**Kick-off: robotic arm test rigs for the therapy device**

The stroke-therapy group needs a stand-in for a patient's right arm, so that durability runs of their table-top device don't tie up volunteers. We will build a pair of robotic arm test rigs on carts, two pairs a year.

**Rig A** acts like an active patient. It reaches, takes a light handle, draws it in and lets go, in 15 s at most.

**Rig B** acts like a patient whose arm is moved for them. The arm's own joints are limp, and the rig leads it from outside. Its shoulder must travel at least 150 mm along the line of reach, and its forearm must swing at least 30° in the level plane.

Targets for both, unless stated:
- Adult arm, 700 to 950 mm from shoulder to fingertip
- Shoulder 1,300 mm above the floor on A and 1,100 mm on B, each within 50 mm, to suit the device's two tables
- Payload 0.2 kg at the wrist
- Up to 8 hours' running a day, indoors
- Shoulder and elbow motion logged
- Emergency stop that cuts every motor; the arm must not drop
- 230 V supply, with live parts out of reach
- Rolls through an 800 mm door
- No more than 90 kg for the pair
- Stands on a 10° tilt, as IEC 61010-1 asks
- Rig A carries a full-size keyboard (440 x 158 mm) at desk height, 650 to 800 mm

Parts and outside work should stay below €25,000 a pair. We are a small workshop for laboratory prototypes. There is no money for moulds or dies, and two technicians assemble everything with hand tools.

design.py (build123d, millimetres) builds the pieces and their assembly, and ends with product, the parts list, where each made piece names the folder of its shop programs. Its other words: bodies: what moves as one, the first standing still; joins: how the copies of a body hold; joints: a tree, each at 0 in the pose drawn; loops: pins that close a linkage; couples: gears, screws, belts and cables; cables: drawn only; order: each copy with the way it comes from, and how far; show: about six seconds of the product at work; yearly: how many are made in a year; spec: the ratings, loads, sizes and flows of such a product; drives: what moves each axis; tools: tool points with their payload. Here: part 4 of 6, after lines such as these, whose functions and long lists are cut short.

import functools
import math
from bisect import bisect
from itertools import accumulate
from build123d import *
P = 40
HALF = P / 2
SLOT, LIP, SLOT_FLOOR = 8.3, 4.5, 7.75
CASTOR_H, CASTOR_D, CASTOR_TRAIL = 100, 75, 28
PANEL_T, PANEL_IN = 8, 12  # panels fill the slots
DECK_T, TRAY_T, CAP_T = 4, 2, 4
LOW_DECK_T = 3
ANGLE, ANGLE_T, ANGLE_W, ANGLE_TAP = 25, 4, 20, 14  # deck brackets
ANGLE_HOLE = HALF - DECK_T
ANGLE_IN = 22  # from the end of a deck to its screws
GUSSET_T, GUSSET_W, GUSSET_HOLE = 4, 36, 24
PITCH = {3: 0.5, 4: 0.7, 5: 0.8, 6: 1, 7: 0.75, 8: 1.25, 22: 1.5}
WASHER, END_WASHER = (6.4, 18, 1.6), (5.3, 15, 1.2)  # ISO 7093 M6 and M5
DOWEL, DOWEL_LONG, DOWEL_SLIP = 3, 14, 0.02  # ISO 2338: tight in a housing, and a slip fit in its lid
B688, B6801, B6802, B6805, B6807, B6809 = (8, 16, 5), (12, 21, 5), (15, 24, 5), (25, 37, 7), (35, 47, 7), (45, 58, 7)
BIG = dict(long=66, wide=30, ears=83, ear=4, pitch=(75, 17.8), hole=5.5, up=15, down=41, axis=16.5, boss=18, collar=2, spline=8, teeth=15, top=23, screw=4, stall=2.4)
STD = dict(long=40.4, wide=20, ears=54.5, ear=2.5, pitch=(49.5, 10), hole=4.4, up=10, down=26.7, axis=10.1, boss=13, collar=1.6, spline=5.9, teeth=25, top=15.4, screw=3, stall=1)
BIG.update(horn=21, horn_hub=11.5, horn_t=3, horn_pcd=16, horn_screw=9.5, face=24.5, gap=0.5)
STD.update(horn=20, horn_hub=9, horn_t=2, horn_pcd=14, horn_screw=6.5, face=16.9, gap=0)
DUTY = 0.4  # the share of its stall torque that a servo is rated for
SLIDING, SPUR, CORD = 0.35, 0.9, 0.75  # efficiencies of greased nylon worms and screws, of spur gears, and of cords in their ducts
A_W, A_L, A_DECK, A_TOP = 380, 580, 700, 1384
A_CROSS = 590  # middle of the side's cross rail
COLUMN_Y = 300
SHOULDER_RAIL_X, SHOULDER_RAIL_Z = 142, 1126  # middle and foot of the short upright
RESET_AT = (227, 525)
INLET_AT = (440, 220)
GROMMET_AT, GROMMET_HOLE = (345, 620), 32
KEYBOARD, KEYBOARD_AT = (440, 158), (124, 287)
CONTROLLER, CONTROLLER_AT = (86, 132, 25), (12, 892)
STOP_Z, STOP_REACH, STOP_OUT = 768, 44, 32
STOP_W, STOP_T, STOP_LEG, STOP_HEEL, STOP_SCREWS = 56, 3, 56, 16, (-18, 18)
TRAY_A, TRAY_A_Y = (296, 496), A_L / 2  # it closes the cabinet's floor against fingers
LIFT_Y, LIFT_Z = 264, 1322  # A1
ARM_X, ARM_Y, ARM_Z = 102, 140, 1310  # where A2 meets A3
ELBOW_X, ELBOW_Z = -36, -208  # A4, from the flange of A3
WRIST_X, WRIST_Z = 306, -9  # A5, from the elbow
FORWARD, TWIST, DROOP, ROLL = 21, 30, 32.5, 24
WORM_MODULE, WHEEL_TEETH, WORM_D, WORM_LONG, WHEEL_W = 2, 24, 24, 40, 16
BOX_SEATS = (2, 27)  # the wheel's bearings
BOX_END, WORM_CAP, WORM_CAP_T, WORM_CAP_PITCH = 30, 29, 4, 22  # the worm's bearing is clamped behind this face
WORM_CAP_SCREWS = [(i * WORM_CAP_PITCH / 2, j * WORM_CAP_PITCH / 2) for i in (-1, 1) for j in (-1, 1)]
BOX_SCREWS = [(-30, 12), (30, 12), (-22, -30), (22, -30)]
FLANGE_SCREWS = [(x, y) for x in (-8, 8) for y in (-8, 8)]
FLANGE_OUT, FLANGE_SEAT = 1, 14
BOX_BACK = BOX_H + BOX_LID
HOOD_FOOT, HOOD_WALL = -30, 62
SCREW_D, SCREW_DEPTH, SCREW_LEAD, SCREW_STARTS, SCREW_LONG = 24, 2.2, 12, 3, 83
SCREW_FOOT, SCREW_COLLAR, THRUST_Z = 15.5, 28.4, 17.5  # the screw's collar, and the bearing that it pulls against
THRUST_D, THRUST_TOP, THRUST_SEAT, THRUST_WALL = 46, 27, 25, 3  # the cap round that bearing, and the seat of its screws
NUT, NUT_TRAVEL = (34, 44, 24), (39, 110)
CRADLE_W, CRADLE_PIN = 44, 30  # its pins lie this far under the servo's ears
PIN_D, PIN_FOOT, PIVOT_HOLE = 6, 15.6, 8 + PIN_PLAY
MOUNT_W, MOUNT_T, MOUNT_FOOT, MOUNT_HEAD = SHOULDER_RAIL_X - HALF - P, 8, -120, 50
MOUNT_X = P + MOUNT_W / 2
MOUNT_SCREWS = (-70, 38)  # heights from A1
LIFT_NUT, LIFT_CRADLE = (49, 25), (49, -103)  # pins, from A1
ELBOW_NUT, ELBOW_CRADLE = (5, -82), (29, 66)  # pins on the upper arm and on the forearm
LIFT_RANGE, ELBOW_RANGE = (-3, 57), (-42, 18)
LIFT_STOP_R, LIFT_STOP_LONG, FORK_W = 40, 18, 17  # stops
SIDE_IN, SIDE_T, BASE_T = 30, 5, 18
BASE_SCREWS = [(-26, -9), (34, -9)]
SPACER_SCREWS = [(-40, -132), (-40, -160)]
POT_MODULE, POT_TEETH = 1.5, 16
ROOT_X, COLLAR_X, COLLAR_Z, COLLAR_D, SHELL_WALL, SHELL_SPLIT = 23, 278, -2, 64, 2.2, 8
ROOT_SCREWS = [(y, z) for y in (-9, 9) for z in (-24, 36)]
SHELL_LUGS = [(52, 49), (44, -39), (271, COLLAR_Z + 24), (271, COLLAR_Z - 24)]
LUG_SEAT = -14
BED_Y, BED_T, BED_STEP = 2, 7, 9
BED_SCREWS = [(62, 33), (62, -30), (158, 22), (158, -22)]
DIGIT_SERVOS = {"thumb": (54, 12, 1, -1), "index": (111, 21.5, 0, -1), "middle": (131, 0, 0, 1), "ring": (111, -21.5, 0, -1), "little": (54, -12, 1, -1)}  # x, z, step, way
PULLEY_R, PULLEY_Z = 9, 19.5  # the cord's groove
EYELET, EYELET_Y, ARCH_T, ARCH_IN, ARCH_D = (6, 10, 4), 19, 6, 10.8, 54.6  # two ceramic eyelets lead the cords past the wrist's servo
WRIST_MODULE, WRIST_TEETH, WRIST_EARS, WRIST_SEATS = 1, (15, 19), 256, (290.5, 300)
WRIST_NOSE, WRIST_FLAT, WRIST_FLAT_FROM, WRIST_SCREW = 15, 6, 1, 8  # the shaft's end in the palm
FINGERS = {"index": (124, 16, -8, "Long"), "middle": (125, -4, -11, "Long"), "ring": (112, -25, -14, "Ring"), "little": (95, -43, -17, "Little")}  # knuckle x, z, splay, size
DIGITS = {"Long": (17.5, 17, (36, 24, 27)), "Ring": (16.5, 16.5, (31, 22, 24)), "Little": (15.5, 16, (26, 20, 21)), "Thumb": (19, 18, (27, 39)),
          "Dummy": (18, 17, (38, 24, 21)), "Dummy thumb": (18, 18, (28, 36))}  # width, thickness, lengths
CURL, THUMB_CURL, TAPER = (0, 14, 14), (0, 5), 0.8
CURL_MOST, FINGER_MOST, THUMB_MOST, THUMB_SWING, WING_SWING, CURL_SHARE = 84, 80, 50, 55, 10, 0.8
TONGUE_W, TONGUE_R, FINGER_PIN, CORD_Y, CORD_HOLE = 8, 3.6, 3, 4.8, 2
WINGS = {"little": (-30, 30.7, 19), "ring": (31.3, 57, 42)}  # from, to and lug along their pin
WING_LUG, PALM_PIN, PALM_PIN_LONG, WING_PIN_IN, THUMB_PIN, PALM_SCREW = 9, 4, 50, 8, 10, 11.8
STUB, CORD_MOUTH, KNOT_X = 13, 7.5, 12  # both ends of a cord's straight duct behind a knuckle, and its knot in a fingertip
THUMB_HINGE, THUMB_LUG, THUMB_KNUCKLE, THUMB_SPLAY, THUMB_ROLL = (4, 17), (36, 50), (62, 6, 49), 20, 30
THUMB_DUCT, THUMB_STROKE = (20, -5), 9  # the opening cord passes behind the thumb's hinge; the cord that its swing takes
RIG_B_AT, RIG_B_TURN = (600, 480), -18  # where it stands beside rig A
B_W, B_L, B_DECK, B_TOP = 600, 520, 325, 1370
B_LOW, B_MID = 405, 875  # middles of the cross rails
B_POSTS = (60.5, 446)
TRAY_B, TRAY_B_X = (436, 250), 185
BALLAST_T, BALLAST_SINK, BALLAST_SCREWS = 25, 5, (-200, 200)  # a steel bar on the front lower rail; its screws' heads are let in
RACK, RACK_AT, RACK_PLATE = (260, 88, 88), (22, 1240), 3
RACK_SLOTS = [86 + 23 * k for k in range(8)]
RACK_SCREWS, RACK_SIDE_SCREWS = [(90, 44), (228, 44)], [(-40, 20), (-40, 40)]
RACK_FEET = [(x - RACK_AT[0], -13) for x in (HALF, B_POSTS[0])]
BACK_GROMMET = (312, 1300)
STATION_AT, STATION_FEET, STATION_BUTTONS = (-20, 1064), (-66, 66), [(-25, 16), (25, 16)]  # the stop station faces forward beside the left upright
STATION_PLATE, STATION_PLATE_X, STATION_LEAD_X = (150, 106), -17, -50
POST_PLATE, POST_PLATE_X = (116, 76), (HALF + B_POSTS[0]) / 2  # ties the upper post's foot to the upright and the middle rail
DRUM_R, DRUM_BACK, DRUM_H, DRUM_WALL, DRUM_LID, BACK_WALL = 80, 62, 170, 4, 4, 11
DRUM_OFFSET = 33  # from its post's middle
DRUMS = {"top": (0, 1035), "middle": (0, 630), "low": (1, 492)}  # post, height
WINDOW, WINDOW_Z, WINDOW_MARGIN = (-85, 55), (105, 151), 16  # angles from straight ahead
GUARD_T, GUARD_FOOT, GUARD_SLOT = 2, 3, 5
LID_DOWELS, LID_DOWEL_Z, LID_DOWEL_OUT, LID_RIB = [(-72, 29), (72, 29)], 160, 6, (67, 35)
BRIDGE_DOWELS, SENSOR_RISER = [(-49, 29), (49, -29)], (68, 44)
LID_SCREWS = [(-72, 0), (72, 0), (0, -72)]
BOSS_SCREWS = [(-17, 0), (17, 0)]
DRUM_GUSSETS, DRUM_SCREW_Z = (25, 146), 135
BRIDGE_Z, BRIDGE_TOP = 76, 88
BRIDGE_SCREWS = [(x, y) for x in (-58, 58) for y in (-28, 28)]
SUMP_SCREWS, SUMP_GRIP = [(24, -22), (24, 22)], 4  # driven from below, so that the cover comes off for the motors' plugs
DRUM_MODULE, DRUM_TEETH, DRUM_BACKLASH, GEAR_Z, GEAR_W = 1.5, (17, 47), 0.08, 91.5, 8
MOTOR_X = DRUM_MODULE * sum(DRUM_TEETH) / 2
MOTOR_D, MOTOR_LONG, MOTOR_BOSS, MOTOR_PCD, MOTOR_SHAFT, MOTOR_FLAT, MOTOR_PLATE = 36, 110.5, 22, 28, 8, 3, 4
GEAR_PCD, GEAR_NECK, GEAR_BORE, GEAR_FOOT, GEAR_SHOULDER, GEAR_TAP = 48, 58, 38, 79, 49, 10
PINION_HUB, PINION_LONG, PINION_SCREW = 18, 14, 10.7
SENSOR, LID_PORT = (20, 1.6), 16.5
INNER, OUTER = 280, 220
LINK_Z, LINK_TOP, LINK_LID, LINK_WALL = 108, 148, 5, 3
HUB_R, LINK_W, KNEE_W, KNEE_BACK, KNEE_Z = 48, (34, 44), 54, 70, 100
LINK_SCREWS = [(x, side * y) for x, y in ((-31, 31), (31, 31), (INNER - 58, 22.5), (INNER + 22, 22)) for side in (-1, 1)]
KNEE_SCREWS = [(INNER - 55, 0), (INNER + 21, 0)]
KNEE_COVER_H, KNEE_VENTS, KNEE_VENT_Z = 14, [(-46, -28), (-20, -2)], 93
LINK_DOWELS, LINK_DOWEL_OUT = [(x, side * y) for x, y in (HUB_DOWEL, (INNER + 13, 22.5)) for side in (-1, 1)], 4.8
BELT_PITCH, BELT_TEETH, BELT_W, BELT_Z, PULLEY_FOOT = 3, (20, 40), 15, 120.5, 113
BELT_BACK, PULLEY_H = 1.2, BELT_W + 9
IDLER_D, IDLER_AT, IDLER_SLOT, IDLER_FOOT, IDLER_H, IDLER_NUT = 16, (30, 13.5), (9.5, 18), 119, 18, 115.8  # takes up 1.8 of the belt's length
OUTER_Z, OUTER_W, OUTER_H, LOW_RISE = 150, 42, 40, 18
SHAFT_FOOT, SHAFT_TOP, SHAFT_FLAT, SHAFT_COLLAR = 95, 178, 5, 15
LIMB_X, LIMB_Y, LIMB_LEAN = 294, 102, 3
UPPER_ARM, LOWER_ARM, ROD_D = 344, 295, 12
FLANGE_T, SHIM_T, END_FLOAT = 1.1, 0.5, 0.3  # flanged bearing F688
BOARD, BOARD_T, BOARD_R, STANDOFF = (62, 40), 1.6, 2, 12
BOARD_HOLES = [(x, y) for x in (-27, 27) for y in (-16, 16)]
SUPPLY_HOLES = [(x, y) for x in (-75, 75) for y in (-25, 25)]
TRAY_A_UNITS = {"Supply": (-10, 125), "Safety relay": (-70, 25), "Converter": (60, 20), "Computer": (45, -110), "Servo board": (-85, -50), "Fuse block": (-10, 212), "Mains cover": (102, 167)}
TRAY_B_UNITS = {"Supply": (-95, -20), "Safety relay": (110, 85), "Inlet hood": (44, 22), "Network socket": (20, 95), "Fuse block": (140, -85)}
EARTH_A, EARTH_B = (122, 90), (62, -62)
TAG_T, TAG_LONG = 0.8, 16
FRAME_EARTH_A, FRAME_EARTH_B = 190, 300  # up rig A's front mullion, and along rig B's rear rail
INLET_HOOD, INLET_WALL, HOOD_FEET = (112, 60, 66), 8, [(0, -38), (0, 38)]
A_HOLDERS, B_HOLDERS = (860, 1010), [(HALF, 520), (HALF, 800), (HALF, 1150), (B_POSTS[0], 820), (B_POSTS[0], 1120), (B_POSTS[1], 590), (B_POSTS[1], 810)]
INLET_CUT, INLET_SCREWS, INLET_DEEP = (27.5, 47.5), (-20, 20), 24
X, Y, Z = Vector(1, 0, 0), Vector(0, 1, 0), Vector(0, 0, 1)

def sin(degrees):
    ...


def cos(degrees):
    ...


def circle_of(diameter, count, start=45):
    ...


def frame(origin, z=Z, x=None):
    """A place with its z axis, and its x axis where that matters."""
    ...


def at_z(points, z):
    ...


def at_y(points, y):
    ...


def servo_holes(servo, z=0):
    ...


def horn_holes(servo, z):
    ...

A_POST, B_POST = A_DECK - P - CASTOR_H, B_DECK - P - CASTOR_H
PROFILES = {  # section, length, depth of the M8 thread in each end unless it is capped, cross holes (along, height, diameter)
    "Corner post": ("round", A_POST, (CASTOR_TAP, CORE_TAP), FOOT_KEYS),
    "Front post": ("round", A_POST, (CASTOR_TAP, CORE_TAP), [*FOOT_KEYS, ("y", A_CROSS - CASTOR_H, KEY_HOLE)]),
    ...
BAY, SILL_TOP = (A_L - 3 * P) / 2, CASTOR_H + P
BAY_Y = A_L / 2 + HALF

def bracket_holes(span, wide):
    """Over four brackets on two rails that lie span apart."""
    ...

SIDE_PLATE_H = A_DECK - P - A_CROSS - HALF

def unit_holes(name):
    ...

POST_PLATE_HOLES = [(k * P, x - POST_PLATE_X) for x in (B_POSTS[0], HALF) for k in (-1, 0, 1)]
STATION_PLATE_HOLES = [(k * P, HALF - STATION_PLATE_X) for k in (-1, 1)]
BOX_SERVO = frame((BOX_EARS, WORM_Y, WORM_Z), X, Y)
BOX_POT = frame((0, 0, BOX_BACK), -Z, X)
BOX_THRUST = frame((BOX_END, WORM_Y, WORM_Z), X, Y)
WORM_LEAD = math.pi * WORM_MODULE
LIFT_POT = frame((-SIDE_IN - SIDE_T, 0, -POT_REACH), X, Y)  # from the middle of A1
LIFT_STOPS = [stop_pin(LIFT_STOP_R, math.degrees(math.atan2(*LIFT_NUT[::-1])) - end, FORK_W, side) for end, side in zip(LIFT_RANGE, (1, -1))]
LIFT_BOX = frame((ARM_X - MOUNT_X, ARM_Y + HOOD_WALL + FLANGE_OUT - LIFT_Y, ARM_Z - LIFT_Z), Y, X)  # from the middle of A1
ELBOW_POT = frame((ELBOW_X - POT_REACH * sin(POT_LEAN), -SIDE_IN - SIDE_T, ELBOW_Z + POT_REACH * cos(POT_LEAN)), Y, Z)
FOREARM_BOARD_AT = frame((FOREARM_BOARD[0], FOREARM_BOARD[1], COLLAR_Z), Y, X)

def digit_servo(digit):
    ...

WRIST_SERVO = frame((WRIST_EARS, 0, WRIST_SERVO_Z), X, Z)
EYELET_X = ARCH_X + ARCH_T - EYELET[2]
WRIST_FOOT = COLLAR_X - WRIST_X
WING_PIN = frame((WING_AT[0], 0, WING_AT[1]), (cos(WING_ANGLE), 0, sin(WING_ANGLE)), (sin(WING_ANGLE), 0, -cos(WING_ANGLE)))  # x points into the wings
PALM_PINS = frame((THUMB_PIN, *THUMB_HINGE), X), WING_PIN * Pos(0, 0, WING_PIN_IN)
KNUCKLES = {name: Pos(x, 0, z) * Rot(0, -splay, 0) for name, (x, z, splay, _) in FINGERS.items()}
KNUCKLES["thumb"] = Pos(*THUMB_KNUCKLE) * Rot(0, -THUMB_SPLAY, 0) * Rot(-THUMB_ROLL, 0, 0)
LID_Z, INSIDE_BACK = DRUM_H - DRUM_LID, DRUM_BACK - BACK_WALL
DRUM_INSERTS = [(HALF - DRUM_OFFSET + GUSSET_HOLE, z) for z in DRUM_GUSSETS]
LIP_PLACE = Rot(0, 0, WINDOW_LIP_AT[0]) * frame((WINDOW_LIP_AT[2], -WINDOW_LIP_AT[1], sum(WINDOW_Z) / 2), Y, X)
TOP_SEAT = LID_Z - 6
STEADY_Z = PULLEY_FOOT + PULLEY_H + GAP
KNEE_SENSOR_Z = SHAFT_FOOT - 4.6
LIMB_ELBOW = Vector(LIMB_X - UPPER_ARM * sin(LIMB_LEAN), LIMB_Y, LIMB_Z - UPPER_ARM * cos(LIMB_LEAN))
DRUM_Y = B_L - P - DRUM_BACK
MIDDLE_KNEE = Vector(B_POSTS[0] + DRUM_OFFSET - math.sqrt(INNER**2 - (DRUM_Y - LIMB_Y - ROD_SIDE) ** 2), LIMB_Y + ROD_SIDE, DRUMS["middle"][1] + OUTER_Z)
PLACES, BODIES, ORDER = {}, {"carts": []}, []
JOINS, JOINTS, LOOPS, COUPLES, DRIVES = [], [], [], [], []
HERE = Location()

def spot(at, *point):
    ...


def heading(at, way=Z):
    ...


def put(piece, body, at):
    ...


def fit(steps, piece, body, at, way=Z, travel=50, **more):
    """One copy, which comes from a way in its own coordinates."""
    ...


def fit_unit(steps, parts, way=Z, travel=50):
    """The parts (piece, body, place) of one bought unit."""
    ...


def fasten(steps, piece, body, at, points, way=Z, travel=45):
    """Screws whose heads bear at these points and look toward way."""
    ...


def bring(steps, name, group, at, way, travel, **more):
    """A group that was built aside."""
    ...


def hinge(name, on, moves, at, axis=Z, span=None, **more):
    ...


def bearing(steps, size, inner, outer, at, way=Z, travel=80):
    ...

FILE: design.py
def meshed(first, teeth, second, others):
    """The second of two spur gears, turned so that its teeth fall between the first's."""
    x, y, _ = (first.inverse() * second).position
    angle = math.degrees(math.atan2(y, x))
    angle += 180 + (angle * teeth + 180) / others
    return frame(second.position, heading(second), heading(first, (cos(angle), sin(angle), 0)))


def with_horn(piece, body, at, servo):
    """A group: a printed piece with a servo's horn screwed under it. Gives it and the piece's copy."""
    steps = []
    copy = fit(steps, piece, body, at)
    fit(steps, "Large horn" if servo is BIG else "Horn", body, at, -Z)
    fasten(steps, f"Tapping screw 2.2x{servo['horn_screw']}", body, at, horn_holes(servo, servo["face"] - servo["horn_t"]), -Z)
    return steps, copy


def dowels(steps, body, holder, at, points, top, travel=45):
    JOINS.extend([dowel, holder, "press"] for dowel in fasten(steps, "Pin 3x14", body, at, at_z(points, top - DOWEL_LONG), travel=travel))


def servo_drive(joint, motor, servo, gain, speed):
    """gain: what the joint gets of one newton metre at the servo, losses included."""
    DRIVES.append({"joint": joint, "by": motor, "rated": round(DUTY * servo["stall"] * gain, 2), "peak": round(servo["stall"] * gain, 2), "speed": speed})


def thread(d, start, end, male=False):
    return {"male": male, "d": d, "pitch": PITCH[d], "from": list(start), "to": list(end)}


# ---- Frames

def slot_nuts(steps, seats):
    """seats: on the profile's face, x along the slot."""
    for seat in seats:
        fit(steps, "Hammer nut", "carts", seat * Pos(0, 0, -LIP), travel=15, turn={"at": spot(seat), "axis": heading(seat), "angle": 90})


def slot_screws(steps, seats, grip=GUSSET_T, screw="Button screw M6x14"):
    for seat in seats:
        fit(steps, screw, "carts", seat * Pos(0, 0, grip), travel=22)


def on_slots(steps, piece, at, seats, way=Z, grip=GUSSET_T):
    seats = [at * seat for seat in seats]
    slot_nuts(steps, seats)
    name = fit(steps, piece, "carts", at, way)
    slot_screws(steps, seats, grip)
    return name


GUSSET_SEATS = [Pos(GUSSET_HOLE, 0, 0), frame((0, 0, GUSSET_HOLE), X, Z)]


def gusset(steps, at, legs=2):
    on_slots(steps, "Gusset", at, GUSSET_SEATS[:legs], (X + Z).normalized())


def brackets(steps, rig, points, out, down=-Z):
    for point in points:
        on_slots(steps, "Deck bracket", rig * frame(point, out.cross(down), out), [frame((0, ANGLE_HOLE, 0), X, Z)], X)


def rail(piece, at, ends=(0, 1)):
    """A group: a rail with a frame screw started in those ends, whose head slides along the next profile's slot."""
    steps = []
    fit(steps, piece, "carts", at)
    for end in ends:
        fasten(steps, "Button screw M8x20", "carts", at, [(0, 0, PROFILES[piece][1] + LIP if end else -LIP)], Z if end else -Z, 25)
    return steps

def post(piece, rig, x, y, out, swivel):
    at = rig * Pos(x, y, CASTOR_H)
    fork = at * Rot(0, 0, swivel)
    fit_unit(ORDER, [("Castor head", "carts", at), ("Castor fork", "carts", fork), ("Castor wheel", "carts", fork * frame((CASTOR_TRAIL, 0, CASTOR_D / 2 - CASTOR_H), Y))], travel=100)
    fit(ORDER, piece, "carts", at * frame((0, 0, 0), Z, out))


def corner(rig, x, y, z, out):
    at = rig * frame((x, y, z), Z, out)
    connector = fit(ORDER, "Corner connector", "carts", at)
    for axis in (X, Y, Z):
        fasten(ORDER, "Button screw M8x20", "carts", at, [(X + Y + Z - axis) * HALF + axis * 4], axis)
    JOINS.append([fit(ORDER, "Corner cap", "carts", at, (X + Y + Z).normalized()), connector, "press"])


def end_cap(steps, profile_copy, at):
    JOINS.append([fit(steps, "End cap", "carts", at), profile_copy, "press"])


def bolt_down(steps, at, points, grip):
    fasten(steps, "Cap screw M4x12", "carts", at, at_z(points, grip), travel=80)
    fasten(steps, "Lock nut M4", "carts", at, at_z(points, -TRAY_T), -Z)


def power_tray(name, piece, at, size, units, earth, volts):
    steps, top = [], at * Pos(0, 0, TRAY_T)
    fit(steps, piece, "carts", at)
    for unit, (x, y) in units.items():
        place = top * Pos(x, y, 0)
        if unit == "Supply":
            fit(steps, f"Supply {volts} V", "carts", place)
            fasten(steps, "Button screw M4x6", "carts", place, at_z(SUPPLY_HOLES, -TRAY_T), -Z)
        elif unit == "Servo board":
            fasten(steps, "Standoff", "carts", place, at_z(BOARD_HOLES, 0), travel=80)
            fasten(steps, "Cap screw M3x6", "carts", place, at_z(BOARD_HOLES, -TRAY_T), -Z)
            fit(steps, "Large servo board", "carts", place * Pos(0, 0, STANDOFF), travel=80)
            fasten(steps, "Cap screw M3x6", "carts", place, at_z(BOARD_HOLES, STANDOFF + BOARD_T), travel=80)
        else:
            fit(steps, unit, "carts", place, travel=80)
            bolt_down(steps, place, unit_holes(unit), 3)
        if unit == "Inlet hood":
            mains_inlet(steps, place * frame((INLET_HOOD[0] / 2, 0, INLET_HOOD[2] / 2), X, Y))
    for z, turn in ((0, 90), (TAG_T, -90)):
        fit(steps, "Earth tag", "carts", top * Pos(*earth, z) * Rot(0, 0, turn), travel=80)
    bolt_down(steps, top, [earth], 2 * TAG_T)
    bring(ORDER, name, steps, at, Z, 620)
    fasten(ORDER, "Button screw M4x6", "carts", top, [(x, y, 0) for x, y, _ in bracket_holes(size[0] + 4, size[1])])
    return top


def frame_earth(at):
    slot_nuts(ORDER, [at * Rot(0, 0, 90)])
    fit(ORDER, "Frame earth tag", "carts", at)
    slot_screws(ORDER, [at], TAG_T, "Button screw M6x12")
    return at


def mains_inlet(steps, at):
    inlet = fit(steps, "Inlet", "carts", at)
    fasten(steps, "Tapping screw 2.9x9.5", "carts", at, [(x, 0, 3) for x in INLET_SCREWS])
    return inlet


def deck(piece, rig, wide, long, top, thick=DECK_T):
    at = rig * Pos(wide / 2, long / 2, top - DECK_T)
    name = fit(ORDER, piece, "carts", at)
    fasten(ORDER, "Button screw M4x8", "carts", at, [(x, y, thick) for x, y, _ in bracket_holes(wide - 2 * P, long - 2 * P)])
    return name


# ---- Rig A: cabinet

SILL_Z = CASTOR_H + HALF
TRAY_Z = SILL_Z + ANGLE_HOLE
A_CORNERS = [("Rear post", 0, 0, -X, -50), ("Front post", 1, 0, -Y, -68), ("Corner post", 1, 1, X, 200), ("Corner post", 0, 1, Y, -50)]
for piece, i, j, out, swivel in A_CORNERS:
    post(piece, HERE, HALF + i * (A_W - P), HALF + j * (A_L - P), out, swivel)
for name, x, side, ends in (("rear sill", HALF, -1, (0,)), ("front sill", A_W - HALF, 1, (0, 1))):
    steps = rail("Long sill", frame((x, P, SILL_Z), Y, Z * side))
    bring(steps, name + " mullion", rail("Mullion", Pos(x, A_L / 2, SILL_TOP), ends), HERE, Y, 300)
    brackets(steps, HERE, [(x - side * HALF, TRAY_A_Y + k * (TRAY_A[1] / 2 - ANGLE_IN), TRAY_Z) for k in (-1, 1)], X * -side)
    bring(ORDER, name, steps, HERE, Z, 600)
for name, y, side in (("near sill", HALF, 1), ("far sill", A_L - HALF, -1)):
    bring(ORDER, name, rail("Short sill", frame((P, y, SILL_Z), X, Z * side)), HERE, Z, 600)
TRAY_A_TOP = power_tray("cabinet tray", "Cabinet tray", Pos(A_W / 2, TRAY_A_Y, TRAY_Z), TRAY_A, TRAY_A_UNITS, EARTH_A, 12)
FRAME_TAG_A = frame_earth(frame((A_W - P, A_L / 2, FRAME_EARTH_A), -X, Y))
for piece, x, y in (("Wall panel", A_W - HALF, P), ("Wall panel", A_W - HALF, BAY_Y), ("Wall panel", HALF, P), ("Inlet panel", HALF, BAY_Y)):
    fit(ORDER, piece, "carts", frame((x - PANEL_T / 2, y, SILL_TOP), X, Y), Y, 560)
for piece, y in (("Reset panel", HALF), ("End panel", A_L - HALF)):
    fit(ORDER, piece, "carts", frame((P, y + PANEL_T / 2, SILL_TOP), -Y, X), Y, 560)
PANEL_OUT = HALF - PANEL_T / 2
INLET_A = frame((PANEL_OUT, *INLET_AT), -X, -Y)
inlet = mains_inlet(ORDER, INLET_A)
JOINS.append([fit(ORDER, "Inlet boot", "carts", INLET_A, path=[[40, 0, 0], [0, 0, 520]]), inlet, "press"])
fit(ORDER, "Grommet", "carts", frame((PANEL_OUT, *GROMMET_AT), X), -Z)
RESET = frame((RESET_AT[0], PANEL_OUT, RESET_AT[1]), -Y)
fit(ORDER, "Reset button", "carts", RESET)
fasten(ORDER, "Button nut", "carts", RESET, [(0, 0, -PANEL_T)], -Z)
steps = rail("Side rail", frame((P, HALF, A_CROSS), X, Z))
brackets(steps, HERE, [(x, DECK_T, A_CROSS + HALF) for x in (P + ANGLE_IN, A_W - P - ANGLE_IN)], Z, Y)
fit(steps, "Side plate", "carts", frame((A_W / 2, DECK_T, A_CROSS + HALF + SIDE_PLATE_H / 2), -Y, X))
fasten(steps, "Button screw M4x8", "carts", HERE, [(x, 0, A_CROSS + HALF + ANGLE_TAP) for x in (P + ANGLE_IN, A_W - P - ANGLE_IN)], -Y)
bring(ORDER, "side rail", steps, HERE, Z, 120)

A_RAIL_Z, A_BRACKETS = A_DECK - HALF, (P + ANGLE_IN, A_L - P - ANGLE_IN)
steps = rail("Long round rail", frame((A_W - HALF, P, A_RAIL_Z), Y, Z), ())
brackets(steps, HERE, [(A_W - P, y, A_DECK - DECK_T) for y in A_BRACKETS], -X)
bring(ORDER, "front rail", steps, HERE, -Y, 560)
beam = rail("Shoulder beam", frame((P, COLUMN_Y, SHOULDER_RAIL_Z - HALF), X, Z), (0,))
bring(beam, "shoulder rail", rail("Shoulder rail", Pos(SHOULDER_RAIL_X, COLUMN_Y, SHOULDER_RAIL_Z), (0,)), HERE, X, 50)
gusset(beam, frame((SHOULDER_RAIL_X - HALF, COLUMN_Y, SHOULDER_RAIL_Z), Z, -X))
end_cap(beam, "Shoulder beam-1", frame((SHOULDER_RAIL_X + HALF, COLUMN_Y, SHOULDER_RAIL_Z - HALF), X, Z))
column = rail("Column", Pos(HALF, COLUMN_Y, A_DECK), (0,))
bring(column, "shoulder beam", beam, HERE, Z, 320)
gusset(column, frame((HALF, COLUMN_Y + HALF, A_TOP - P), Y, Z), 1)
steps = rail("Column rail", frame((HALF, P, A_RAIL_Z), Y, Z), ())
bring(steps, "column", column, HERE, Y, 300)
for side in (-1, 1):
    gusset(steps, frame((HALF, COLUMN_Y + side * HALF, A_DECK), Z, Y * side))
brackets(steps, HERE, [(P, y, A_DECK - DECK_T) for y in A_BRACKETS], X)
bring(ORDER, "column rail", steps, HERE, Z, 60)
fit(ORDER, "Short round rail", "carts", frame((P, HALF, A_RAIL_Z), X, Z), X)
fit(ORDER, "Short round rail", "carts", frame((P, A_L - HALF, A_RAIL_Z), X, Y), Y)
for _, i, j, out, _ in A_CORNERS:
    corner(HERE, P + i * (A_W - 2 * P), P + j * (A_L - 2 * P), A_DECK - P, out)
deck("Cabinet deck", HERE, A_W, A_L, A_DECK)

STOP_BRACKET = frame((HALF, COLUMN_Y - HALF, STOP_Z), -Y, -X)
STOP = STOP_BRACKET * frame((STOP_REACH, 0, STOP_OUT), X, Y)
on_slots(ORDER, "Stop bracket", STOP_BRACKET, [frame((0, y, 0), Z, Y) for y in STOP_SCREWS], grip=STOP_T)
fit_unit(ORDER, [("Stop body", "carts", STOP), ("Stop head", "carts", STOP)])
fasten(ORDER, "Button nut", "carts", STOP, [(0, 0, -STOP_T)], -Z, 60)
JOINS.append([fit(ORDER, "Stop contacts", "carts", STOP, -Z, 60), "Stop body-1", "press"])  # it latches on
on_slots(ORDER, "Arm controller", frame((CONTROLLER_AT[0], COLUMN_Y - HALF, CONTROLLER_AT[1]), -Y, X), [frame((HALF - CONTROLLER_AT[0], side * (CONTROLLER[1] / 2 + 8), 0), Z, Y) for side in (-1, 1)])
for z in A_HOLDERS:
    on_slots(ORDER, "Cable holder", frame((0, COLUMN_Y, z), -X, Z), [HERE])


# ---- Digits of both hands

def digit(steps, name, size, at, on, curl, pin_piece, pin_long, shared_axle=None):
    """Pins a digit's segments on, one after the other; gives each one's body, copy and place."""
    lengths, out = DIGITS[size][2], []
    for part, long, bend in zip(("root", "middle", "tip") if len(lengths) == 3 else ("root", "tip"), lengths, curl):
        at, body = at * Rot(0, 0, bend), f"{name} {part}"
        copy = fit(steps, f"{size} {part}", body, at, X, 25)
        if shared_axle and part == "root":
            tight = [shared_axle, copy]
        else:
            tight = [fit(steps, pin_piece, body, at * Pos(0, 0, -pin_long / 2), Z if name == "index" else -Z, 20), on[1]]
            JOINS.append([tight[0], copy, "press"])
        hinge(body, on[0], body, at, span=(-bend, (THUMB_MOST if size == "Thumb" else FINGER_MOST) - bend), **({"holds_by": tight} if size.startswith("Dummy") else {}))
        out.append((body, copy, at))
        on, at = (body, copy), at * Pos(long, 0, 0)
    return out


# ---- Rig A: the arm

LIFT = Pos(MOUNT_X, LIFT_Y, LIFT_Z)
SHOULDER = Pos(ARM_X, ARM_Y, ARM_Z) * Rot(0, -FORWARD, 0)
TWIST_BOX = SHOULDER * Pos(0, 0, HOOD_FOOT - BOX_BACK)
UPPER = TWIST_BOX * Pos(0, 0, -FLANGE_OUT) * Rot(0, 0, TWIST)
FORE = UPPER * Pos(ELBOW_X, 0, ELBOW_Z) * Rot(0, DROOP, 0)
HAND = FORE * Pos(WRIST_X, 0, WRIST_Z) * Rot(ROLL, 0, 0)

hand, SEGMENTS = [], {}
fit(hand, "Palm", "hand", HAND)
thumb = []
fit(thumb, "Thumb base", "thumb base", HAND)
hinge("thumb base", "hand", "thumb base", HAND * Pos(0, *THUMB_HINGE), -X, (0, THUMB_SWING))
SEGMENTS["thumb"] = digit(thumb, "thumb", "Thumb", HAND * KNUCKLES["thumb"], ("thumb base", "Thumb base-1"), THUMB_CURL, "Pin 3x16", 16)
bring(hand, "thumb", thumb, HAND, Y, 50)
JOINS.append([fit(hand, "Pin 4x50", "hand", HAND * PALM_PINS[0], -Z, 70), "Palm-1", "press"])
for finger, (*_, size) in FINGERS.items():
    if finger in WINGS:
        steps, body = [], f"{finger} wing"
        hinge(body, "hand", body, HAND * WING_PIN, span=(0, WING_SWING))
        SEGMENTS[finger] = digit(steps, finger, size, HAND * KNUCKLES[finger], (body, fit(steps, f"{size} wing", body, HAND)), CURL, "Pin 3x14", 14)
        bring(hand, f"{finger} finger", steps, HAND, Y, 60)
    else:
        SEGMENTS[finger] = digit(hand, finger, size, HAND * KNUCKLES[finger], ("hand", "Palm-1"), CURL, "Pin 3x16", 16)
JOINS.append([fit(hand, "Pin 4x50", "hand", HAND * PALM_PINS[1], -Z, 90), "Palm-1", "press"])

wrist, steps = [], []
WRIST_GEAR = HAND * frame((0, 0, 0), X, -Z)
pinion = meshed(WRIST_GEAR, WRIST_TEETH[1], FORE * WRIST_SERVO, WRIST_TEETH[0])
fit(wrist, "Wrist collar", "forearm", FORE)
JOINS.append([fit(wrist, "Eyelet", "forearm", FORE * frame((EYELET_X, EYELET_Y, WRIST_Z), X), path=[heading(FORE, X * 6), heading(FORE, Y * 30)]), "Wrist collar-1", "glue"])
for x, way in zip(WRIST_SEATS, (-Z, Z)):
    bearing(wrist, 6802, "hand", "forearm", FORE * frame((x, 0, WRIST_Z), X), way)
fit(wrist, "Wrist gear", "hand", WRIST_GEAR, -Z, 70)
JOINS.append([fit(wrist, "Eyelet", "hand", WRIST_GEAR * Pos(0, 0, WRIST_FOOT), -Z), "Wrist gear-1", "glue"])
motor = fit_unit(steps, [("Servo", "forearm", FORE * WRIST_SERVO), ("Servo output", "wrist pinion", pinion)])
bring(steps, "wrist pinion", with_horn("Wrist pinion", "wrist pinion", pinion, STD)[0], pinion, Z, 50)
fasten(steps, "Cap screw M3x8", "wrist pinion", pinion, [(0, 0, STD["face"])])
bring(wrist, "wrist servo", steps, FORE, -X, 50)
fasten(wrist, "Tapping screw 2.9x9.5", "forearm", FORE * WRIST_SERVO, servo_holes(STD), -Z)
bring(wrist, "hand", hand, HAND, X, 40)
fasten(wrist, "Cap screw M3x8", "hand", HAND, [(WRIST_SCREW, PALM_SCREW, 0)], Y)
hinge("wrist roll", "forearm", "hand", HAND, X, (-95, 45))
hinge("wrist pinion", "forearm", "wrist pinion", pinion)
COUPLES.append({"follows": "wrist pinion", "drive": "wrist roll", "ratio": -WRIST_TEETH[1] / WRIST_TEETH[0], "between": ["Wrist pinion-1", "Wrist gear-1"]})
servo_drive("wrist roll", motor, STD, SPUR * WRIST_TEETH[1] / WRIST_TEETH[0], 150)


def cord_span(bend):
    """The free length of the closing cord across a knuckle."""
    return (Vector(TONGUE_R + 1.5, CORD_Y).rotate(Axis.Z, bend) - Vector(-CORD_MOUTH, CORD_Y)).length


forearm, bed = [], []
fit(bed, "Servo bed", "forearm", FORE)
motors = {name: fit_unit(bed, [("Servo", "forearm", FORE * digit_servo(name)), ("Servo output", f"{name} pulley", FORE * digit_servo(name))]) for name in DIGIT_SERVOS}
for name in DIGIT_SERVOS:
    fasten(bed, "Tapping screw 2.9x9.5", "forearm", FORE * digit_servo(name), servo_holes(STD, STD["ear"])[::3])
for name, segments in SEGMENTS.items():
    at, body, root = FORE * digit_servo(name), f"{name} pulley", f"{name} root"
    bring(bed, body, with_horn("Cord pulley", body, at, STD)[0], at, Z, 50)
    fasten(bed, "Cap screw M3x8", body, at, [(0, 0, STD["face"])])
    hinge(body, "forearm", body, at)
    followers = [(part, CURL_SHARE) for part, *_ in segments[1:]]
    if name in WINGS:
        followers.append((f"{name} wing", WING_SWING / FINGER_MOST))
    if name == "thumb":
        followers.append(("thumb base", THUMB_SWING / THUMB_MOST))
    most, curl = (THUMB_MOST, THUMB_CURL) if name == "thumb" else (FINGER_MOST, CURL)
    stroke = sum(cord_span(bend) - cord_span(bend + most * (CURL_SHARE if k else 1)) for k, bend in enumerate(curl)) + (THUMB_STROKE if name == "thumb" else 0)
    followers.append((body, -math.degrees(stroke / PULLEY_R) / most))
    # One cord closes all of a digit's joints, which share its stroke as the grasped thing lets them; here in fixed shares
    COUPLES += [{"follows": part, "drive": root, "ratio": round(share, 3), "cable": True} for part, share in followers]
    servo_drive(root, motors[name], STD, CORD * CORD_Y / PULLEY_R, 80)
fit(forearm, "Forearm shell", "forearm", FORE)
fit(forearm, "Servo board", "forearm", FORE * FOREARM_BOARD_AT)
fasten(forearm, "Tapping screw 2.9x9.5", "forearm", FORE * FOREARM_BOARD_AT, at_z(BOARD_HOLES, BOARD_T))
bring(forearm, "servo bed", bed, FORE, Y, 90)
fit(forearm, "Cord guide", "forearm", FORE, Y)
fasten(forearm, "Tapping screw 2.9x16", "forearm", FORE, at_y(BED_SCREWS[:2], BED_Y) + at_y(BED_SCREWS[2:], BED_Y + 2), Y, 60)
bring(forearm, "wrist", wrist, FORE, Y, 80)
fit(forearm, "Forearm cover", "forearm", FORE, Y)
fasten(forearm, "Tapping screw 2.9x32", "forearm", FORE, at_y(SHELL_LUGS, LUG_SEAT), -Y, 70)
fit(forearm, "Elbow lever", "forearm", FORE, -X)
fasten(forearm, "Tapping screw 4.2x16", "forearm", FORE, [(ROOT_X - 6, y, z) for y, z in ROOT_SCREWS], -X)


def trunnions(steps, length, body, at, holders):
    """Two pins along y, tight in the outer members."""
    for side, holder in zip((-1, 1), holders):
        JOINS.append([fit(steps, f"Pin 6x{length}", body, at * frame((0, side * PIN_FOOT, 0), Y * side)), holder, "press"])


def screw_drive(joint, on, cradle, to, nut, across):
    """A servo rocks on one body and screws a nut that rocks on the other. Gives the group, and the places of servo and nut."""
    along, steps = nut - cradle, []
    at = frame(cradle, along, Vector(across).cross(along)) * Pos(0, 0, CRADLE_PIN)
    reach = along.length - CRADLE_PIN
    turn, nut_at = at * Rot(0, 0, -360 * reach / SCREW_LEAD), at * Pos(0, 0, reach)
    rocker, screw, block_body = f"{joint} cradle", f"{joint} screw", f"{joint} nut"
    fit(steps, "Servo cradle", rocker, at)
    motor = fit_unit(steps, [("Large servo", rocker, at), ("Large servo output", screw, turn)])
    core, spindle = with_horn("Lead screw", screw, turn, BIG)
    rings = bearing(core, 6805, screw, rocker, at * Pos(0, 0, THRUST_Z), travel=100)
    cap = fit(core, "Thrust cap", rocker, at, travel=115)
    JOINS.extend([[rings[0], spindle, "glue"], [rings[1], cap, "glue"]])  # collar and lip take the arm's weight, the bond an occasional push
    bring(steps, screw, core, at, Z, 30)
    fasten(steps, "Tapping screw 4.2x38", rocker, at, servo_holes(BIG, THRUST_SEAT), travel=130)
    block_copy = fit(steps, "Nut block", block_body, nut_at, travel=72, lead=SCREW_LEAD)
    steps[-1]["at"] = spot(nut_at)
    hinge(rocker, on, rocker, at * Pos(0, 0, -CRADLE_PIN), Y)
    hinge(screw, rocker, screw, at)
    JOINTS.append({"name": block_body, "type": "slide", "on": rocker, "moves": block_body, "at": spot(nut_at), "axis": heading(at), "range": [round(NUT_TRAVEL[0] - reach, 1), round(NUT_TRAVEL[1] - reach, 1)]})
    COUPLES.append({"follows": screw, "drive": block_body, "ratio": -360 / SCREW_LEAD, "starts": SCREW_STARTS, "between": [spindle, block_copy]})
    LOOPS.append({"between": [block_body, to], "at": spot(nut_at), "axis": list(across)})
    servo_drive(block_body, motor, BIG, SLIDING * math.tau * 1000 / SCREW_LEAD, 12)
    return steps, at, nut_at


def servo_of(joint):
    return next(drive["by"] for drive in DRIVES if drive["joint"] == f"{joint} nut")


def geared_pot(steps, joint, on, at, hub, hub_copy, ratio):
    """A potentiometer that a toothed hub turns."""
    body, turn = f"{joint} pot", meshed(hub, POT_TEETH, at, POT_TEETH)
    _, shaft = fit_unit(steps, [("Pot body", on, at), ("Pot shaft", body, turn)], -Z)
    fit(steps, "Pot nut", on, at * Pos(0, 0, 2), travel=22)
    gear = fit(steps, "Pot gear", body, turn, travel=12)
    JOINS.append([gear, shaft, "glue"])
    hinge(body, on, body, at)
    COUPLES.append({"follows": body, "drive": joint, "ratio": ratio, "between": [gear, hub_copy]})


def worm_gearbox(steps, joint, fixed, moving, at, angle, lid):
    """Builds a gearbox onto the piece that its flange carries; the wheel stands at angle."""
    wheel, body, core, cover = at * Rot(0, 0, angle), f"{joint} worm", [], []
    worm, end = at * BOX_SERVO * Rot(0, 0, angle * WHEEL_TEETH), at * BOX_THRUST
    fit(core, "Worm housing", fixed, at)
    bearing(core, 6801, body, fixed, end * Pos(0, 0, -B6801[2]))
    fit(core, "Worm cap", fixed, end)
    fasten(core, "Tapping screw 2.9x13", fixed, end, at_z(WORM_CAP_SCREWS, WORM_CAP_T))
    bearing(core, 6807, moving, fixed, at * Pos(0, 0, BOX_SEATS[0]))
    wheel_copy = fit(core, "Worm wheel", moving, wheel)
    shaft, worm_copy = with_horn("Worm", body, worm, BIG)
    bring(core, body, shaft, worm, -Z, 80, lead=round(WORM_LEAD, 4))
    core[-1]["at"] = spot(worm)
    fit(core, "End washer", body, end)
    fasten(core, "Tapping screw 4.2x38", body, end, [(0, 0, END_WASHER[2])], travel=60)
    motor = fit_unit(core, [("Large servo", fixed, at * BOX_SERVO), ("Large servo output", body, worm)], -Z)
    fasten(core, "Tapping screw 4.2x16", fixed, at * BOX_SERVO, servo_holes(BIG), -Z, 60)
    bring(steps, f"{joint} gearbox", core, at, Z, 40)
    fasten(steps, "Tapping screw 3.5x25", moving, wheel, at_z(FLANGE_SCREWS, FLANGE_SEAT), travel=50)
    fit(cover, lid, fixed, at)
    _, pot_shaft = fit_unit(cover, [("Pot body", fixed, at * BOX_POT), ("Pot shaft", moving, wheel * BOX_POT * Rot(0, 0, 180))], -Z)
    JOINS.append([pot_shaft, wheel_copy, "glue"])  # a drop on its flat takes out the play
    fit(cover, "Pot nut", fixed, at * BOX_POT * Pos(0, 0, 2))
    bearing(cover, 6807, moving, fixed, at * Pos(0, 0, BOX_SEATS[1]), -Z)
    bring(steps, f"{joint} lid", cover, at, Z, 40)
    hinge(body, fixed, body, worm)
    COUPLES.append({"follows": body, "drive": joint, "ratio": WHEEL_TEETH * (1 if joint == "twist" else -1), "between": [worm_copy, wheel_copy]})
    servo_drive(joint, motor, BIG, SLIDING * WHEEL_TEETH, 18)


steps, ELBOW_SERVO, elbow_nut = screw_drive("elbow", "forearm", (FORE * Pos(ELBOW_CRADLE[0], 0, ELBOW_CRADLE[1])).position, "upper arm", (UPPER * Pos(ELBOW_NUT[0], 0, ELBOW_NUT[1])).position, heading(UPPER, -Y))
bring(forearm, "elbow drive", steps, ELBOW_SERVO, Z, 50)
trunnions(forearm, 14, "forearm", ELBOW_SERVO * Pos(0, 0, -CRADLE_PIN), ["Elbow lever-1"] * 2)

shoulder, mount, arm, outer = [], [], [], []
fit(shoulder, "Shoulder hood", "shoulder", SHOULDER)
worm_gearbox(shoulder, "forward lift", "clavicle", "shoulder", LIFT * LIFT_BOX, -FORWARD, "Worm lid")
fit(shoulder, "Clavicle", "clavicle", LIFT, Y)
fasten(shoulder, "Tapping screw 3.5x22", "clavicle", LIFT * LIFT_BOX, at_z(BOX_SCREWS, BOX_BACK + 3), travel=110)
steps, LIFT_SERVO, lift_nut = screw_drive("side lift", "carts", (LIFT * Pos(0, *LIFT_CRADLE)).position, "clavicle", (LIFT * Pos(0, *LIFT_NUT)).position, heading(HERE, X))
bring(shoulder, "side lift drive", steps, HERE, Y, 60)
trunnions(shoulder, 14, "clavicle", lift_nut, ["Clavicle-1"] * 2)
fit(mount, "Shoulder mount", "carts", LIFT)
geared_pot(mount, "side lift", "carts", LIFT * LIFT_POT, LIFT * Location(Plane.YZ), "Clavicle-1", 1)
bring(shoulder, "shoulder mount", mount, HERE, -Z, 190)
trunnions(shoulder, 24, "carts", LIFT_SERVO * Pos(0, 0, -CRADLE_PIN), ["Shoulder mount-1"] * 2)
JOINS += [[stop, "Shoulder mount-1", "press"] for stop in fasten(shoulder, "Pin 6x18", "carts", LIFT, [(MOUNT_W / 2 - LIFT_STOP_LONG, y, z) for y, z in LIFT_STOPS], X)]
fasten(shoulder, "Cap screw M8x95", "carts", LIFT, [(-MOUNT_W / 2, 0, 0)], -X, 140)
fasten(shoulder, "Lock nut M8", "carts", LIFT, [(MOUNT_W / 2, 0, 0)], X)

fit(arm, "Arm base", "upper arm", UPPER)
worm_gearbox(arm, "twist", "shoulder", "upper arm", TWIST_BOX, TWIST, "Black worm lid")
bring(arm, "shoulder", shoulder, SHOULDER, Z, 15, path=[heading(SHOULDER, Z * 12), [0, 150, 0]])
fasten(arm, "Tapping screw 3.5x22", "shoulder", TWIST_BOX, at_z(BOX_SCREWS, BOX_BACK + 3), travel=100)
fit(arm, "Inner side", "upper arm", UPPER, -Z, 230)
fit(arm, "Arm spacer", "upper arm", UPPER, -Y, 80)
fasten(arm, "Tapping screw 4.2x16", "upper arm", UPPER, at_y(BASE_SCREWS + SPACER_SCREWS, SIDE_IN + SIDE_T), Y, 18)
bring(arm, "forearm", forearm, UPPER, -Y, 120)
fit(outer, "Outer side", "upper arm", UPPER)
geared_pot(outer, "elbow", "upper arm", UPPER * ELBOW_POT, FORE * frame((0, 0, 0), Y, X), "Elbow lever-1", 1)
bring(arm, "outer side", outer, UPPER, -Y, 60)
fasten(arm, "Tapping screw 4.2x16", "upper arm", UPPER, at_y(BASE_SCREWS + SPACER_SCREWS, -SIDE_IN - SIDE_T), -Y)
trunnions(arm, 20, "upper arm", elbow_nut, ["Inner side-1", "Outer side-1"])
fasten(arm, "Cap screw M8x80", "upper arm", FORE, [(0, -SIDE_IN - SIDE_T, 0)], -Y, 100)
fasten(arm, "Lock nut M8", "upper arm", FORE, [(0, SIDE_IN + SIDE_T, 0)], Y)
bring(ORDER, "arm", arm, HERE, Z, 260)
for x, way in ((HALF - SLOT_FLOOR, -X), (SHOULDER_RAIL_X + SLOT_FLOOR, X)):
    fasten(ORDER, "Tapping screw 4.2x38", "carts", HERE, [(x, COLUMN_Y, LIFT_Z + z) for z in MOUNT_SCREWS], way, 60)
end_cap(ORDER, "Shoulder rail-1", Pos(SHOULDER_RAIL_X, COLUMN_Y, A_TOP))
end_cap(ORDER, "Column-1", Pos(HALF, COLUMN_Y, A_TOP))
JOINS.append([fit(ORDER, "Keyboard", "carts", frame((*KEYBOARD_AT, A_DECK), Z, Y), -Y, 340), "Cabinet deck-1", "rests"])

hinge("side lift", "carts", "clavicle", LIFT, -X, LIFT_RANGE, holds_by=servo_of("side lift"))
hinge("forward lift", "clavicle", "shoulder", SHOULDER, -Y, (-35, 115))
hinge("twist", "shoulder", "upper arm", UPPER, Z, (-90, 30))
hinge("elbow", "upper arm", "forearm", FORE, -Y, ELBOW_RANGE, holds_by=servo_of("elbow"))

# ---- Rig B: cart and frame

RIG_B = Pos(*RIG_B_AT, 0) * Rot(0, 0, RIG_B_TURN)
B_FRAME_Y, B_RAIL_Z = B_L - HALF, B_DECK - HALF


def drum_gussets(steps, drum):
    which, floor = DRUMS[drum]
    for z in DRUM_GUSSETS:
        on_slots(steps, "Gusset", RIG_B * frame((B_POSTS[which] + HALF, B_L - P, floor + z), X, Y), [frame((HALF, 0, 0), Z, Y)], X)


for piece, x, y, out, swivel in (("Short post", HALF, HALF, -X, 160), ("Short post", B_W - HALF, HALF, -Y, 100), ("Upright", HALF, B_FRAME_Y, X, -70), ("Upright", B_W - HALF, B_FRAME_Y, X, -130)):
    post(piece, RIG_B, x, y, out, swivel)
for name, y, side in (("front cross rail", HALF, 1), ("rear cross rail", B_FRAME_Y, -1)):
    steps = rail("Cross rail", RIG_B * frame((P, y, SILL_Z), X, Z))
    brackets(steps, RIG_B, [(TRAY_B_X + k * (TRAY_B[1] / 2 - ANGLE_IN), y + side * HALF, TRAY_Z) for k in (-1, 1)], Y * side)
    bring(ORDER, name, steps, HERE, Z, B_POST if side > 0 else B_TOP)
for name, x, side in (("left sill", HALF, -1), ("right sill", B_W - HALF, 1)):
    bring(ORDER, name, rail("Side sill", RIG_B * frame((x, P, SILL_Z), Y, Z * side)), HERE, Z, B_TOP)
TRAY_B_TOP = power_tray("low tray", "Low tray", RIG_B * frame((TRAY_B_X, B_L / 2, TRAY_Z), Z, Y), TRAY_B, TRAY_B_UNITS, EARTH_B, 24)
FRAME_TAG_B = frame_earth(RIG_B * frame((FRAME_EARTH_B, B_FRAME_Y, SILL_TOP), Z, -Y))
BALLAST_AT = RIG_B * Pos(B_W / 2, HALF, SILL_TOP)
slot_nuts(ORDER, [BALLAST_AT * Pos(x, 0, 0) for x in BALLAST_SCREWS])
fit(ORDER, "Ballast", "carts", BALLAST_AT, travel=160)
fasten(ORDER, "Cap screw M6x30", "carts", BALLAST_AT, [(x, 0, BALLAST_T - BALLAST_SINK) for x in BALLAST_SCREWS])
bring(ORDER, "rear deck rail", rail("Cross rail", RIG_B * frame((P, B_FRAME_Y, B_RAIL_Z), X, Z)), HERE, Z, B_TOP)
for name, x, side, out in (("left deck rail", HALF, 1, -X), ("right deck rail", B_W - HALF, -1, Z)):
    steps = rail("Side deck rail", RIG_B * frame((x, P, B_RAIL_Z), Y, out), (1,))
    brackets(steps, RIG_B, [(x + side * HALF, y, B_DECK - DECK_T) for y in (P + ANGLE_IN, B_L - P - ANGLE_IN)], X * side)
    bring(ORDER, name, steps, HERE, Z, B_TOP)
fit(ORDER, "Front deck rail", "carts", RIG_B * frame((P, HALF, B_RAIL_Z), X, Z), X)
for x, out in ((P, -X), (B_W - P, -Y)):
    corner(RIG_B, x, P, B_DECK - P, out)
deck("Low deck", RIG_B, B_W, B_L, B_DECK, LOW_DECK_T)
steps = rail("Post rail", RIG_B * frame((P, B_FRAME_Y, B_LOW), X, Z))
for name, x, way in zip(("left drum post", "right drum post"), B_POSTS, (-X, X)):
    bring(steps, name, rail("Drum post", RIG_B * Pos(x, B_FRAME_Y, B_LOW + HALF)), RIG_B, way, 160)
bring(steps, "middle rail", rail("Post rail", RIG_B * frame((P, B_FRAME_Y, B_MID), X, Z)), RIG_B, X, 520)
bring(ORDER, "drum posts", steps, HERE, Z, 1000)
steps = rail("Top rail", RIG_B * frame((0, B_FRAME_Y, B_TOP - HALF), X, Z), ())
upper = rail("Upper post", RIG_B * Pos(B_POSTS[0], B_FRAME_Y, B_MID + HALF), (1,))
drum_gussets(upper, "top")  # before the panel stands in the driver's way
fit(upper, "Back panel", "carts", RIG_B * frame((B_POSTS[0] + HALF, B_FRAME_Y + PANEL_T / 2, B_MID + HALF), -Y, X), X, 70)
bring(ORDER, "upper post", upper, HERE, Z, 470)
on_slots(ORDER, "Post plate", RIG_B * frame((POST_PLATE_X, B_L, B_MID + P), Y, Z), [Pos(x, y) * Rot(0, 0, 0 if k else 90) for k, (x, y) in enumerate(POST_PLATE_HOLES)])
fasten(ORDER, "Button screw M8x20", "carts", RIG_B, [(x, B_FRAME_Y, B_TOP - P + LIP) for x in (HALF, B_W - HALF)])
ORDER.append({**steps[0], "from": heading(RIG_B, X), "travel": B_W + 10})
for x, way in ((0, -X), (B_W, X)):
    end_cap(ORDER, "Top rail-1", RIG_B * frame((x, B_FRAME_Y, B_TOP - HALF), way, Z))
fit(ORDER, "Grommet", "carts", RIG_B * frame((BACK_GROMMET[0], B_FRAME_Y - PANEL_T / 2, BACK_GROMMET[1]), Y), -Z)
STATION = RIG_B * frame((STATION_AT[0], B_L, STATION_AT[1]), -Y, Z)
on_slots(ORDER, "Station plate", RIG_B * frame((STATION_PLATE_X, B_L, STATION_AT[1]), Y, Z), [Pos(x, y) for x, y in STATION_PLATE_HOLES])
fit_unit(ORDER, [("Stop station", "carts", STATION), ("Station head", "carts", STATION)])
fasten(ORDER, "Cap screw M4x16", "carts", STATION, [(x, 0, GUSSET_T) for x in STATION_FEET], travel=100)
fasten(ORDER, "Lock nut M4", "carts", STATION, [(x, 0, -GUSSET_T) for x in STATION_FEET], -Z)
for x, z in B_HOLDERS:
    on_slots(ORDER, "Cable holder", RIG_B * frame((x, B_L, z), Y, Z), [HERE])


# ---- Rig B: drums and links

def knee_between(axis, end, outer=OUTER):
    """Where the knee lies when the outer link ends at a point."""
    span = Vector(end.X - axis.X, end.Y - axis.Y, 0)
    angle = math.degrees(math.atan2(span.Y, span.X) - math.acos((INNER**2 + span.length**2 - outer**2) / (2 * INNER * span.length)))
    return axis + Vector(cos(angle), sin(angle), 0) * INNER


def level(a, b):
    return Vector(b.X - a.X, b.Y - a.Y, 0)


LIMB_WRIST = LIMB_ELBOW + X * LOWER_ARM
DRUM_AT, INNER_AT, OUTER_AT, KNEE_SHAFTS = {}, {}, {}, {}

for name, end, lid, sump, knee_cover, span in (("low", LIMB_WRIST, "Purple drum lid", "Black motor cover", "Knee cover", (-45, 60)),
                                                ("middle", MIDDLE_KNEE + X, "Drum lid", "Motor cover", "Knee cover", (-60, 40)),
                                                ("top", Vector(LIMB_X, LIMB_Y), "Drum lid", "White motor cover", "White knee cover", (-60, 46))):
    axis = Vector(B_POSTS[DRUMS[name][0]] + DRUM_OFFSET, DRUM_Y, DRUMS[name][1])
    knee = MIDDLE_KNEE if name == "middle" else knee_between(axis, end)
    at = DRUM_AT[name] = RIG_B * Pos(axis)
    link = INNER_AT[name] = RIG_B * frame(axis, Z, level(axis, knee))
    shaft = RIG_B * frame((knee.X, knee.Y, axis.Z), Z, level(knee, end))
    OUTER_AT[name] = shaft * Pos(0, 0, OUTER_Z)
    inner, outer, pinion_body, pulley_body, idler_body = (f"{name} {part}" for part in ("inner link", "outer link", "pinion", "motor pulley", "idler"))

    drum, steps = [], []
    shell = fit(drum, "Drum", "carts", at)
    JOINS += [[insert, shell, "press"] for insert in fasten(drum, "Insert M6", "carts", at, at_y(DRUM_INSERTS, DRUM_BACK), Y)]  # knurled, and pressed in hot
    dowels(drum, "carts", shell, at, BRIDGE_DOWELS, BRIDGE_Z + DOWEL_LONG / 2, 110)
    dowels(drum, "carts", shell, at, LID_DOWELS, LID_DOWEL_Z + LID_DOWEL_OUT)
    seat = at * Pos(MOTOR_X, 0, BRIDGE_TOP - MOTOR_PLATE)
    turn = meshed(link, DRUM_TEETH[1], seat, DRUM_TEETH[0])
    pinion_at = turn * Pos(0, 0, GEAR_Z - BRIDGE_TOP + MOTOR_PLATE)
    fit(steps, "Bridge", "carts", at)
    bearing(steps, 6809, inner, "carts", at * Pos(0, 0, BRIDGE_TOP - B6809[2]))
    drum_motor = fit_unit(steps, [("Gear motor", "carts", seat * Rot(0, 0, 90)), ("Gear motor shaft", pinion_body, turn)], -Z)
    fasten(steps, "Cap screw M3x8", "carts", seat, at_z(circle_of(MOTOR_PCD, 4), MOTOR_PLATE))
    pinion = fit(steps, "Drum pinion", pinion_body, pinion_at)
    fasten(steps, "Set screw M4x6", pinion_body, pinion_at, [(0, MOTOR_FLAT + 6, PINION_SCREW)], Y)
    bring(drum, f"{name} bridge", steps, at, Z, 210)
    fit(drum, "Gear guard", "carts", at, travel=90)
    fasten(drum, "Tapping screw 3.5x25", "carts", at, at_z(BRIDGE_SCREWS, BRIDGE_TOP + GUARD_FOOT), travel=120)
    JOINS.append([fit(drum, "Window lip", "carts", at * LIP_PLACE, path=[heading(at * LIP_PLACE, Z * 15), [0, 0, 70]]), shell, "glue"])
    if name != "top":
        drum_gussets(ORDER, name)
    post_seat = [at * frame((-DRUM_OFFSET, DRUM_BACK, DRUM_SCREW_Z), -Y, Z)]
    slot_nuts(ORDER, post_seat)
    bring(ORDER, f"{name} drum", drum, at, -Y, 200)
    fit(ORDER, "Clamp washer", "carts", post_seat[0] * Pos(0, 0, BACK_WALL - WASHER[2]), travel=22)
    slot_screws(ORDER, post_seat, BACK_WALL, "Button screw M6x20")
    fasten(ORDER, "Button screw M6x14", "carts", at, at_y(DRUM_INSERTS, DRUM_BACK + GUSSET_T), Y, 60)

    steps, cover, seat = [], [], link * Pos(0, 0, LINK_Z)
    tube = fit(steps, "Inner link", inner, link)
    dowels(steps, inner, tube, link, LINK_DOWELS, LINK_TOP - LINK_LID + LINK_DOWEL_OUT)
    gear = fit(steps, "Drum gear", inner, link, -Z)
    fasten(steps, "Cap screw M4x12", inner, seat, at_z(circle_of(GEAR_PCD, 4), MOTOR_PLATE))
    knee_motor = fit_unit(steps, [("Gear motor", inner, seat * Rot(0, 0, 90)), ("Gear motor shaft", pulley_body, seat)], -Z, 60)
    fasten(steps, "Cap screw M3x8", inner, seat, at_z(circle_of(MOTOR_PCD, 4), MOTOR_PLATE))
    small = fit(steps, "Motor pulley", pulley_body, link * Pos(0, 0, PULLEY_FOOT))
    fasten(steps, "Set screw M4x6", pulley_body, link, [(0, MOTOR_FLAT + 6, PULLEY_FOOT + 3)], Y)
    large = fit(steps, "Knee pulley", outer, shaft * Pos(0, 0, PULLEY_FOOT))
    bearing(steps, 6801, outer, inner, shaft * Pos(0, 0, KNEE_Z), -Z)
    spindle = KNEE_SHAFTS[name] = fit(steps, "Knee shaft", outer, shaft, -Z, 80)
    fit(steps, "Set screw M4x6", outer, shaft * frame((0, SHAFT_FLAT + 6, PULLEY_FOOT + 3), Y), path=[heading(shaft, Y * 17), [0, 0, 40]])
    idler = link * Pos(*IDLER_AT, IDLER_FOOT)
    fit(steps, "Sliding nut", inner, link * frame((*IDLER_AT, IDLER_NUT), -Z, Y), path=[heading(link, Y * -18), [0, 0, 40]])
    belt = put("Belt", inner, link * Pos(0, 0, BELT_Z))
    steps.append({"put": [belt], "in_place": "threaded"})
    _, roller = fit_unit(steps, [("Idler sleeve", inner, idler), ("Idler roller", idler_body, idler)])
    fasten(steps, "Cap screw M4x25", inner, idler, [(0, 0, IDLER_H)])
    JOINS.append([fit(steps, "Pin 8x14", pulley_body, link * Pos(0, 0, STEADY_Z - 10)), small, "press"])
    fit(steps, "Shim", pulley_body, link * Pos(0, 0, PULLEY_FOOT + PULLEY_H))
    bearing(steps, 688, pulley_body, inner, link * frame((0, 0, STEADY_Z + B688[2] - FLANGE_T), -Z), -Z)
    hub_lid = fit(steps, "Hub lid", inner, link)
    fit(steps, "Knee lid", inner, link)
    fasten(steps, "Tapping screw 2.9x9.5", inner, link, at_z(LINK_SCREWS, LINK_TOP - LINK_LID + 2.4))
    JOINS.append([fit(steps, "Shutter", inner, link, Y), tube, "glue"])
    JOINS.append([fit(steps, "Magnet", inner, link * Pos(0, 0, LID_Z - 2)), hub_lid, "glue"])  # both magnets are magnetised across their diameter
    bearing(steps, 6801, outer, inner, shaft * Pos(0, 0, LINK_TOP - LINK_LID))
    fit(steps, "Spacer ring", outer, shaft * Pos(0, 0, LINK_TOP))  # its thickness is picked to take up the knee's end float
    JOINS.append([fit(steps, "Magnet", outer, shaft * Pos(0, 0, SHAFT_FOOT), -Z), spindle, "glue"])
    pan = fit(cover, knee_cover, inner, link)
    JOINS.append([fit(cover, "Angle sensor", inner, link * Pos(INNER, 0, KNEE_SENSOR_Z)), pan, "glue"])
    bring(steps, f"{name} knee cover", cover, link, -Z, 40)
    fasten(steps, "Tapping screw 3.5x25", inner, link, at_z(KNEE_SCREWS, KNEE_Z - KNEE_COVER_H), -Z)
    bring(ORDER, inner, steps, at, Z, 180)

    steps = []
    fit(steps, lid, "carts", at)
    fit(steps, "Angle sensor", "carts", at * frame((0, 0, DRUM_H + SENSOR[1]), -Z, X), -Z)
    fit(steps, "Sensor boss", "carts", at * Pos(0, 0, DRUM_H))
    fasten(steps, "Tapping screw 2.9x9.5", "carts", at, at_z(BOSS_SCREWS, LID_Z), -Z)
    bearing(steps, 6801, inner, "carts", at * Pos(0, 0, TOP_SEAT), -Z)
    fit(steps, "Lintel", "carts", at, -Z)
    fasten(steps, "Tapping screw 3.5x16", "carts", at, at_z(LID_SCREWS[2:], DRUM_H))
    bring(ORDER, f"{name} lid", steps, at, Z, 40)
    fasten(ORDER, "Tapping screw 3.5x16", "carts", at, at_z(LID_SCREWS[:2], DRUM_H))
    fit(ORDER, sump, "carts", at, -Z)  # once both motors are plugged in
    fasten(ORDER, "Tapping screw 3.5x16", "carts", at, at_z(SUMP_SCREWS, -SUMP_GRIP), -Z, 50)

    ahead = round(level(axis, knee).get_signed_angle(-Y, Z))
    hinge(f"{name} drum", "carts", inner, at, span=(ahead + WINDOW[0] + WINDOW_MARGIN, ahead + WINDOW[1] - WINDOW_MARGIN))
    hinge(f"{name} knee", inner, outer, shaft, span=span)
    hinge(pinion_body, "carts", pinion_body, turn)
    hinge(pulley_body, inner, pulley_body, link)
    hinge(idler_body, inner, idler_body, idler)
    COUPLES.append({"follows": pinion_body, "drive": f"{name} drum", "ratio": -DRUM_TEETH[1] / DRUM_TEETH[0], "between": [pinion, gear]})
    COUPLES.append({"follows": pulley_body, "drive": f"{name} knee", "between": [small, large], "belt": belt})
    COUPLES.append({"follows": idler_body, "drive": f"{name} knee", "between": [roller, large], "belt": belt, "crossed": True})  # it runs on the belt's back
    DRIVES.append({"joint": f"{name} drum", "by": drum_motor, "rated": 7.8, "peak": 15, "speed": 90})
    DRIVES.append({"joint": f"{name} knee", "by": knee_motor, "rated": 5.5, "peak": 8, "speed": 90})  # rated by the belt's 290 N

steps = []
RACK_PLATE_AT = RIG_B * frame((RACK_AT[0], B_L - P, RACK_AT[1]), -Y, X)
RACK_PLACE = RIG_B * Pos(RACK_AT[0], B_L - P - RACK_PLATE, RACK_AT[1])
seats = [RACK_PLATE_AT * frame(foot, Z, Y) for foot in at_z(RACK_FEET, 0)]
fit(steps, "Rack bracket", "carts", RACK_PLATE_AT)
fit(steps, "Rack", "carts", RACK_PLACE, -Y, 80)
fasten(steps, "Button screw M4x8", "carts", RACK_PLATE_AT, at_z(RACK_SCREWS, 0), -Z)
fasten(steps, "Button screw M4x8", "carts", RACK_PLACE, [(RACK[0] + RACK_PLATE, y, z) for y, z in RACK_SIDE_SCREWS], X)
for k, x in enumerate(RACK_SLOTS):
    JOINS.append([fit(steps, "Drive module" if k < 6 else "Input module", "carts", RACK_PLACE * Pos(x, 0, 0), -Y), "Rack-1", "snap"])
slot_nuts(ORDER, seats)
bring(ORDER, "controller", steps, RIG_B, -Y, 180)
slot_screws(ORDER, seats, RACK_PLATE)
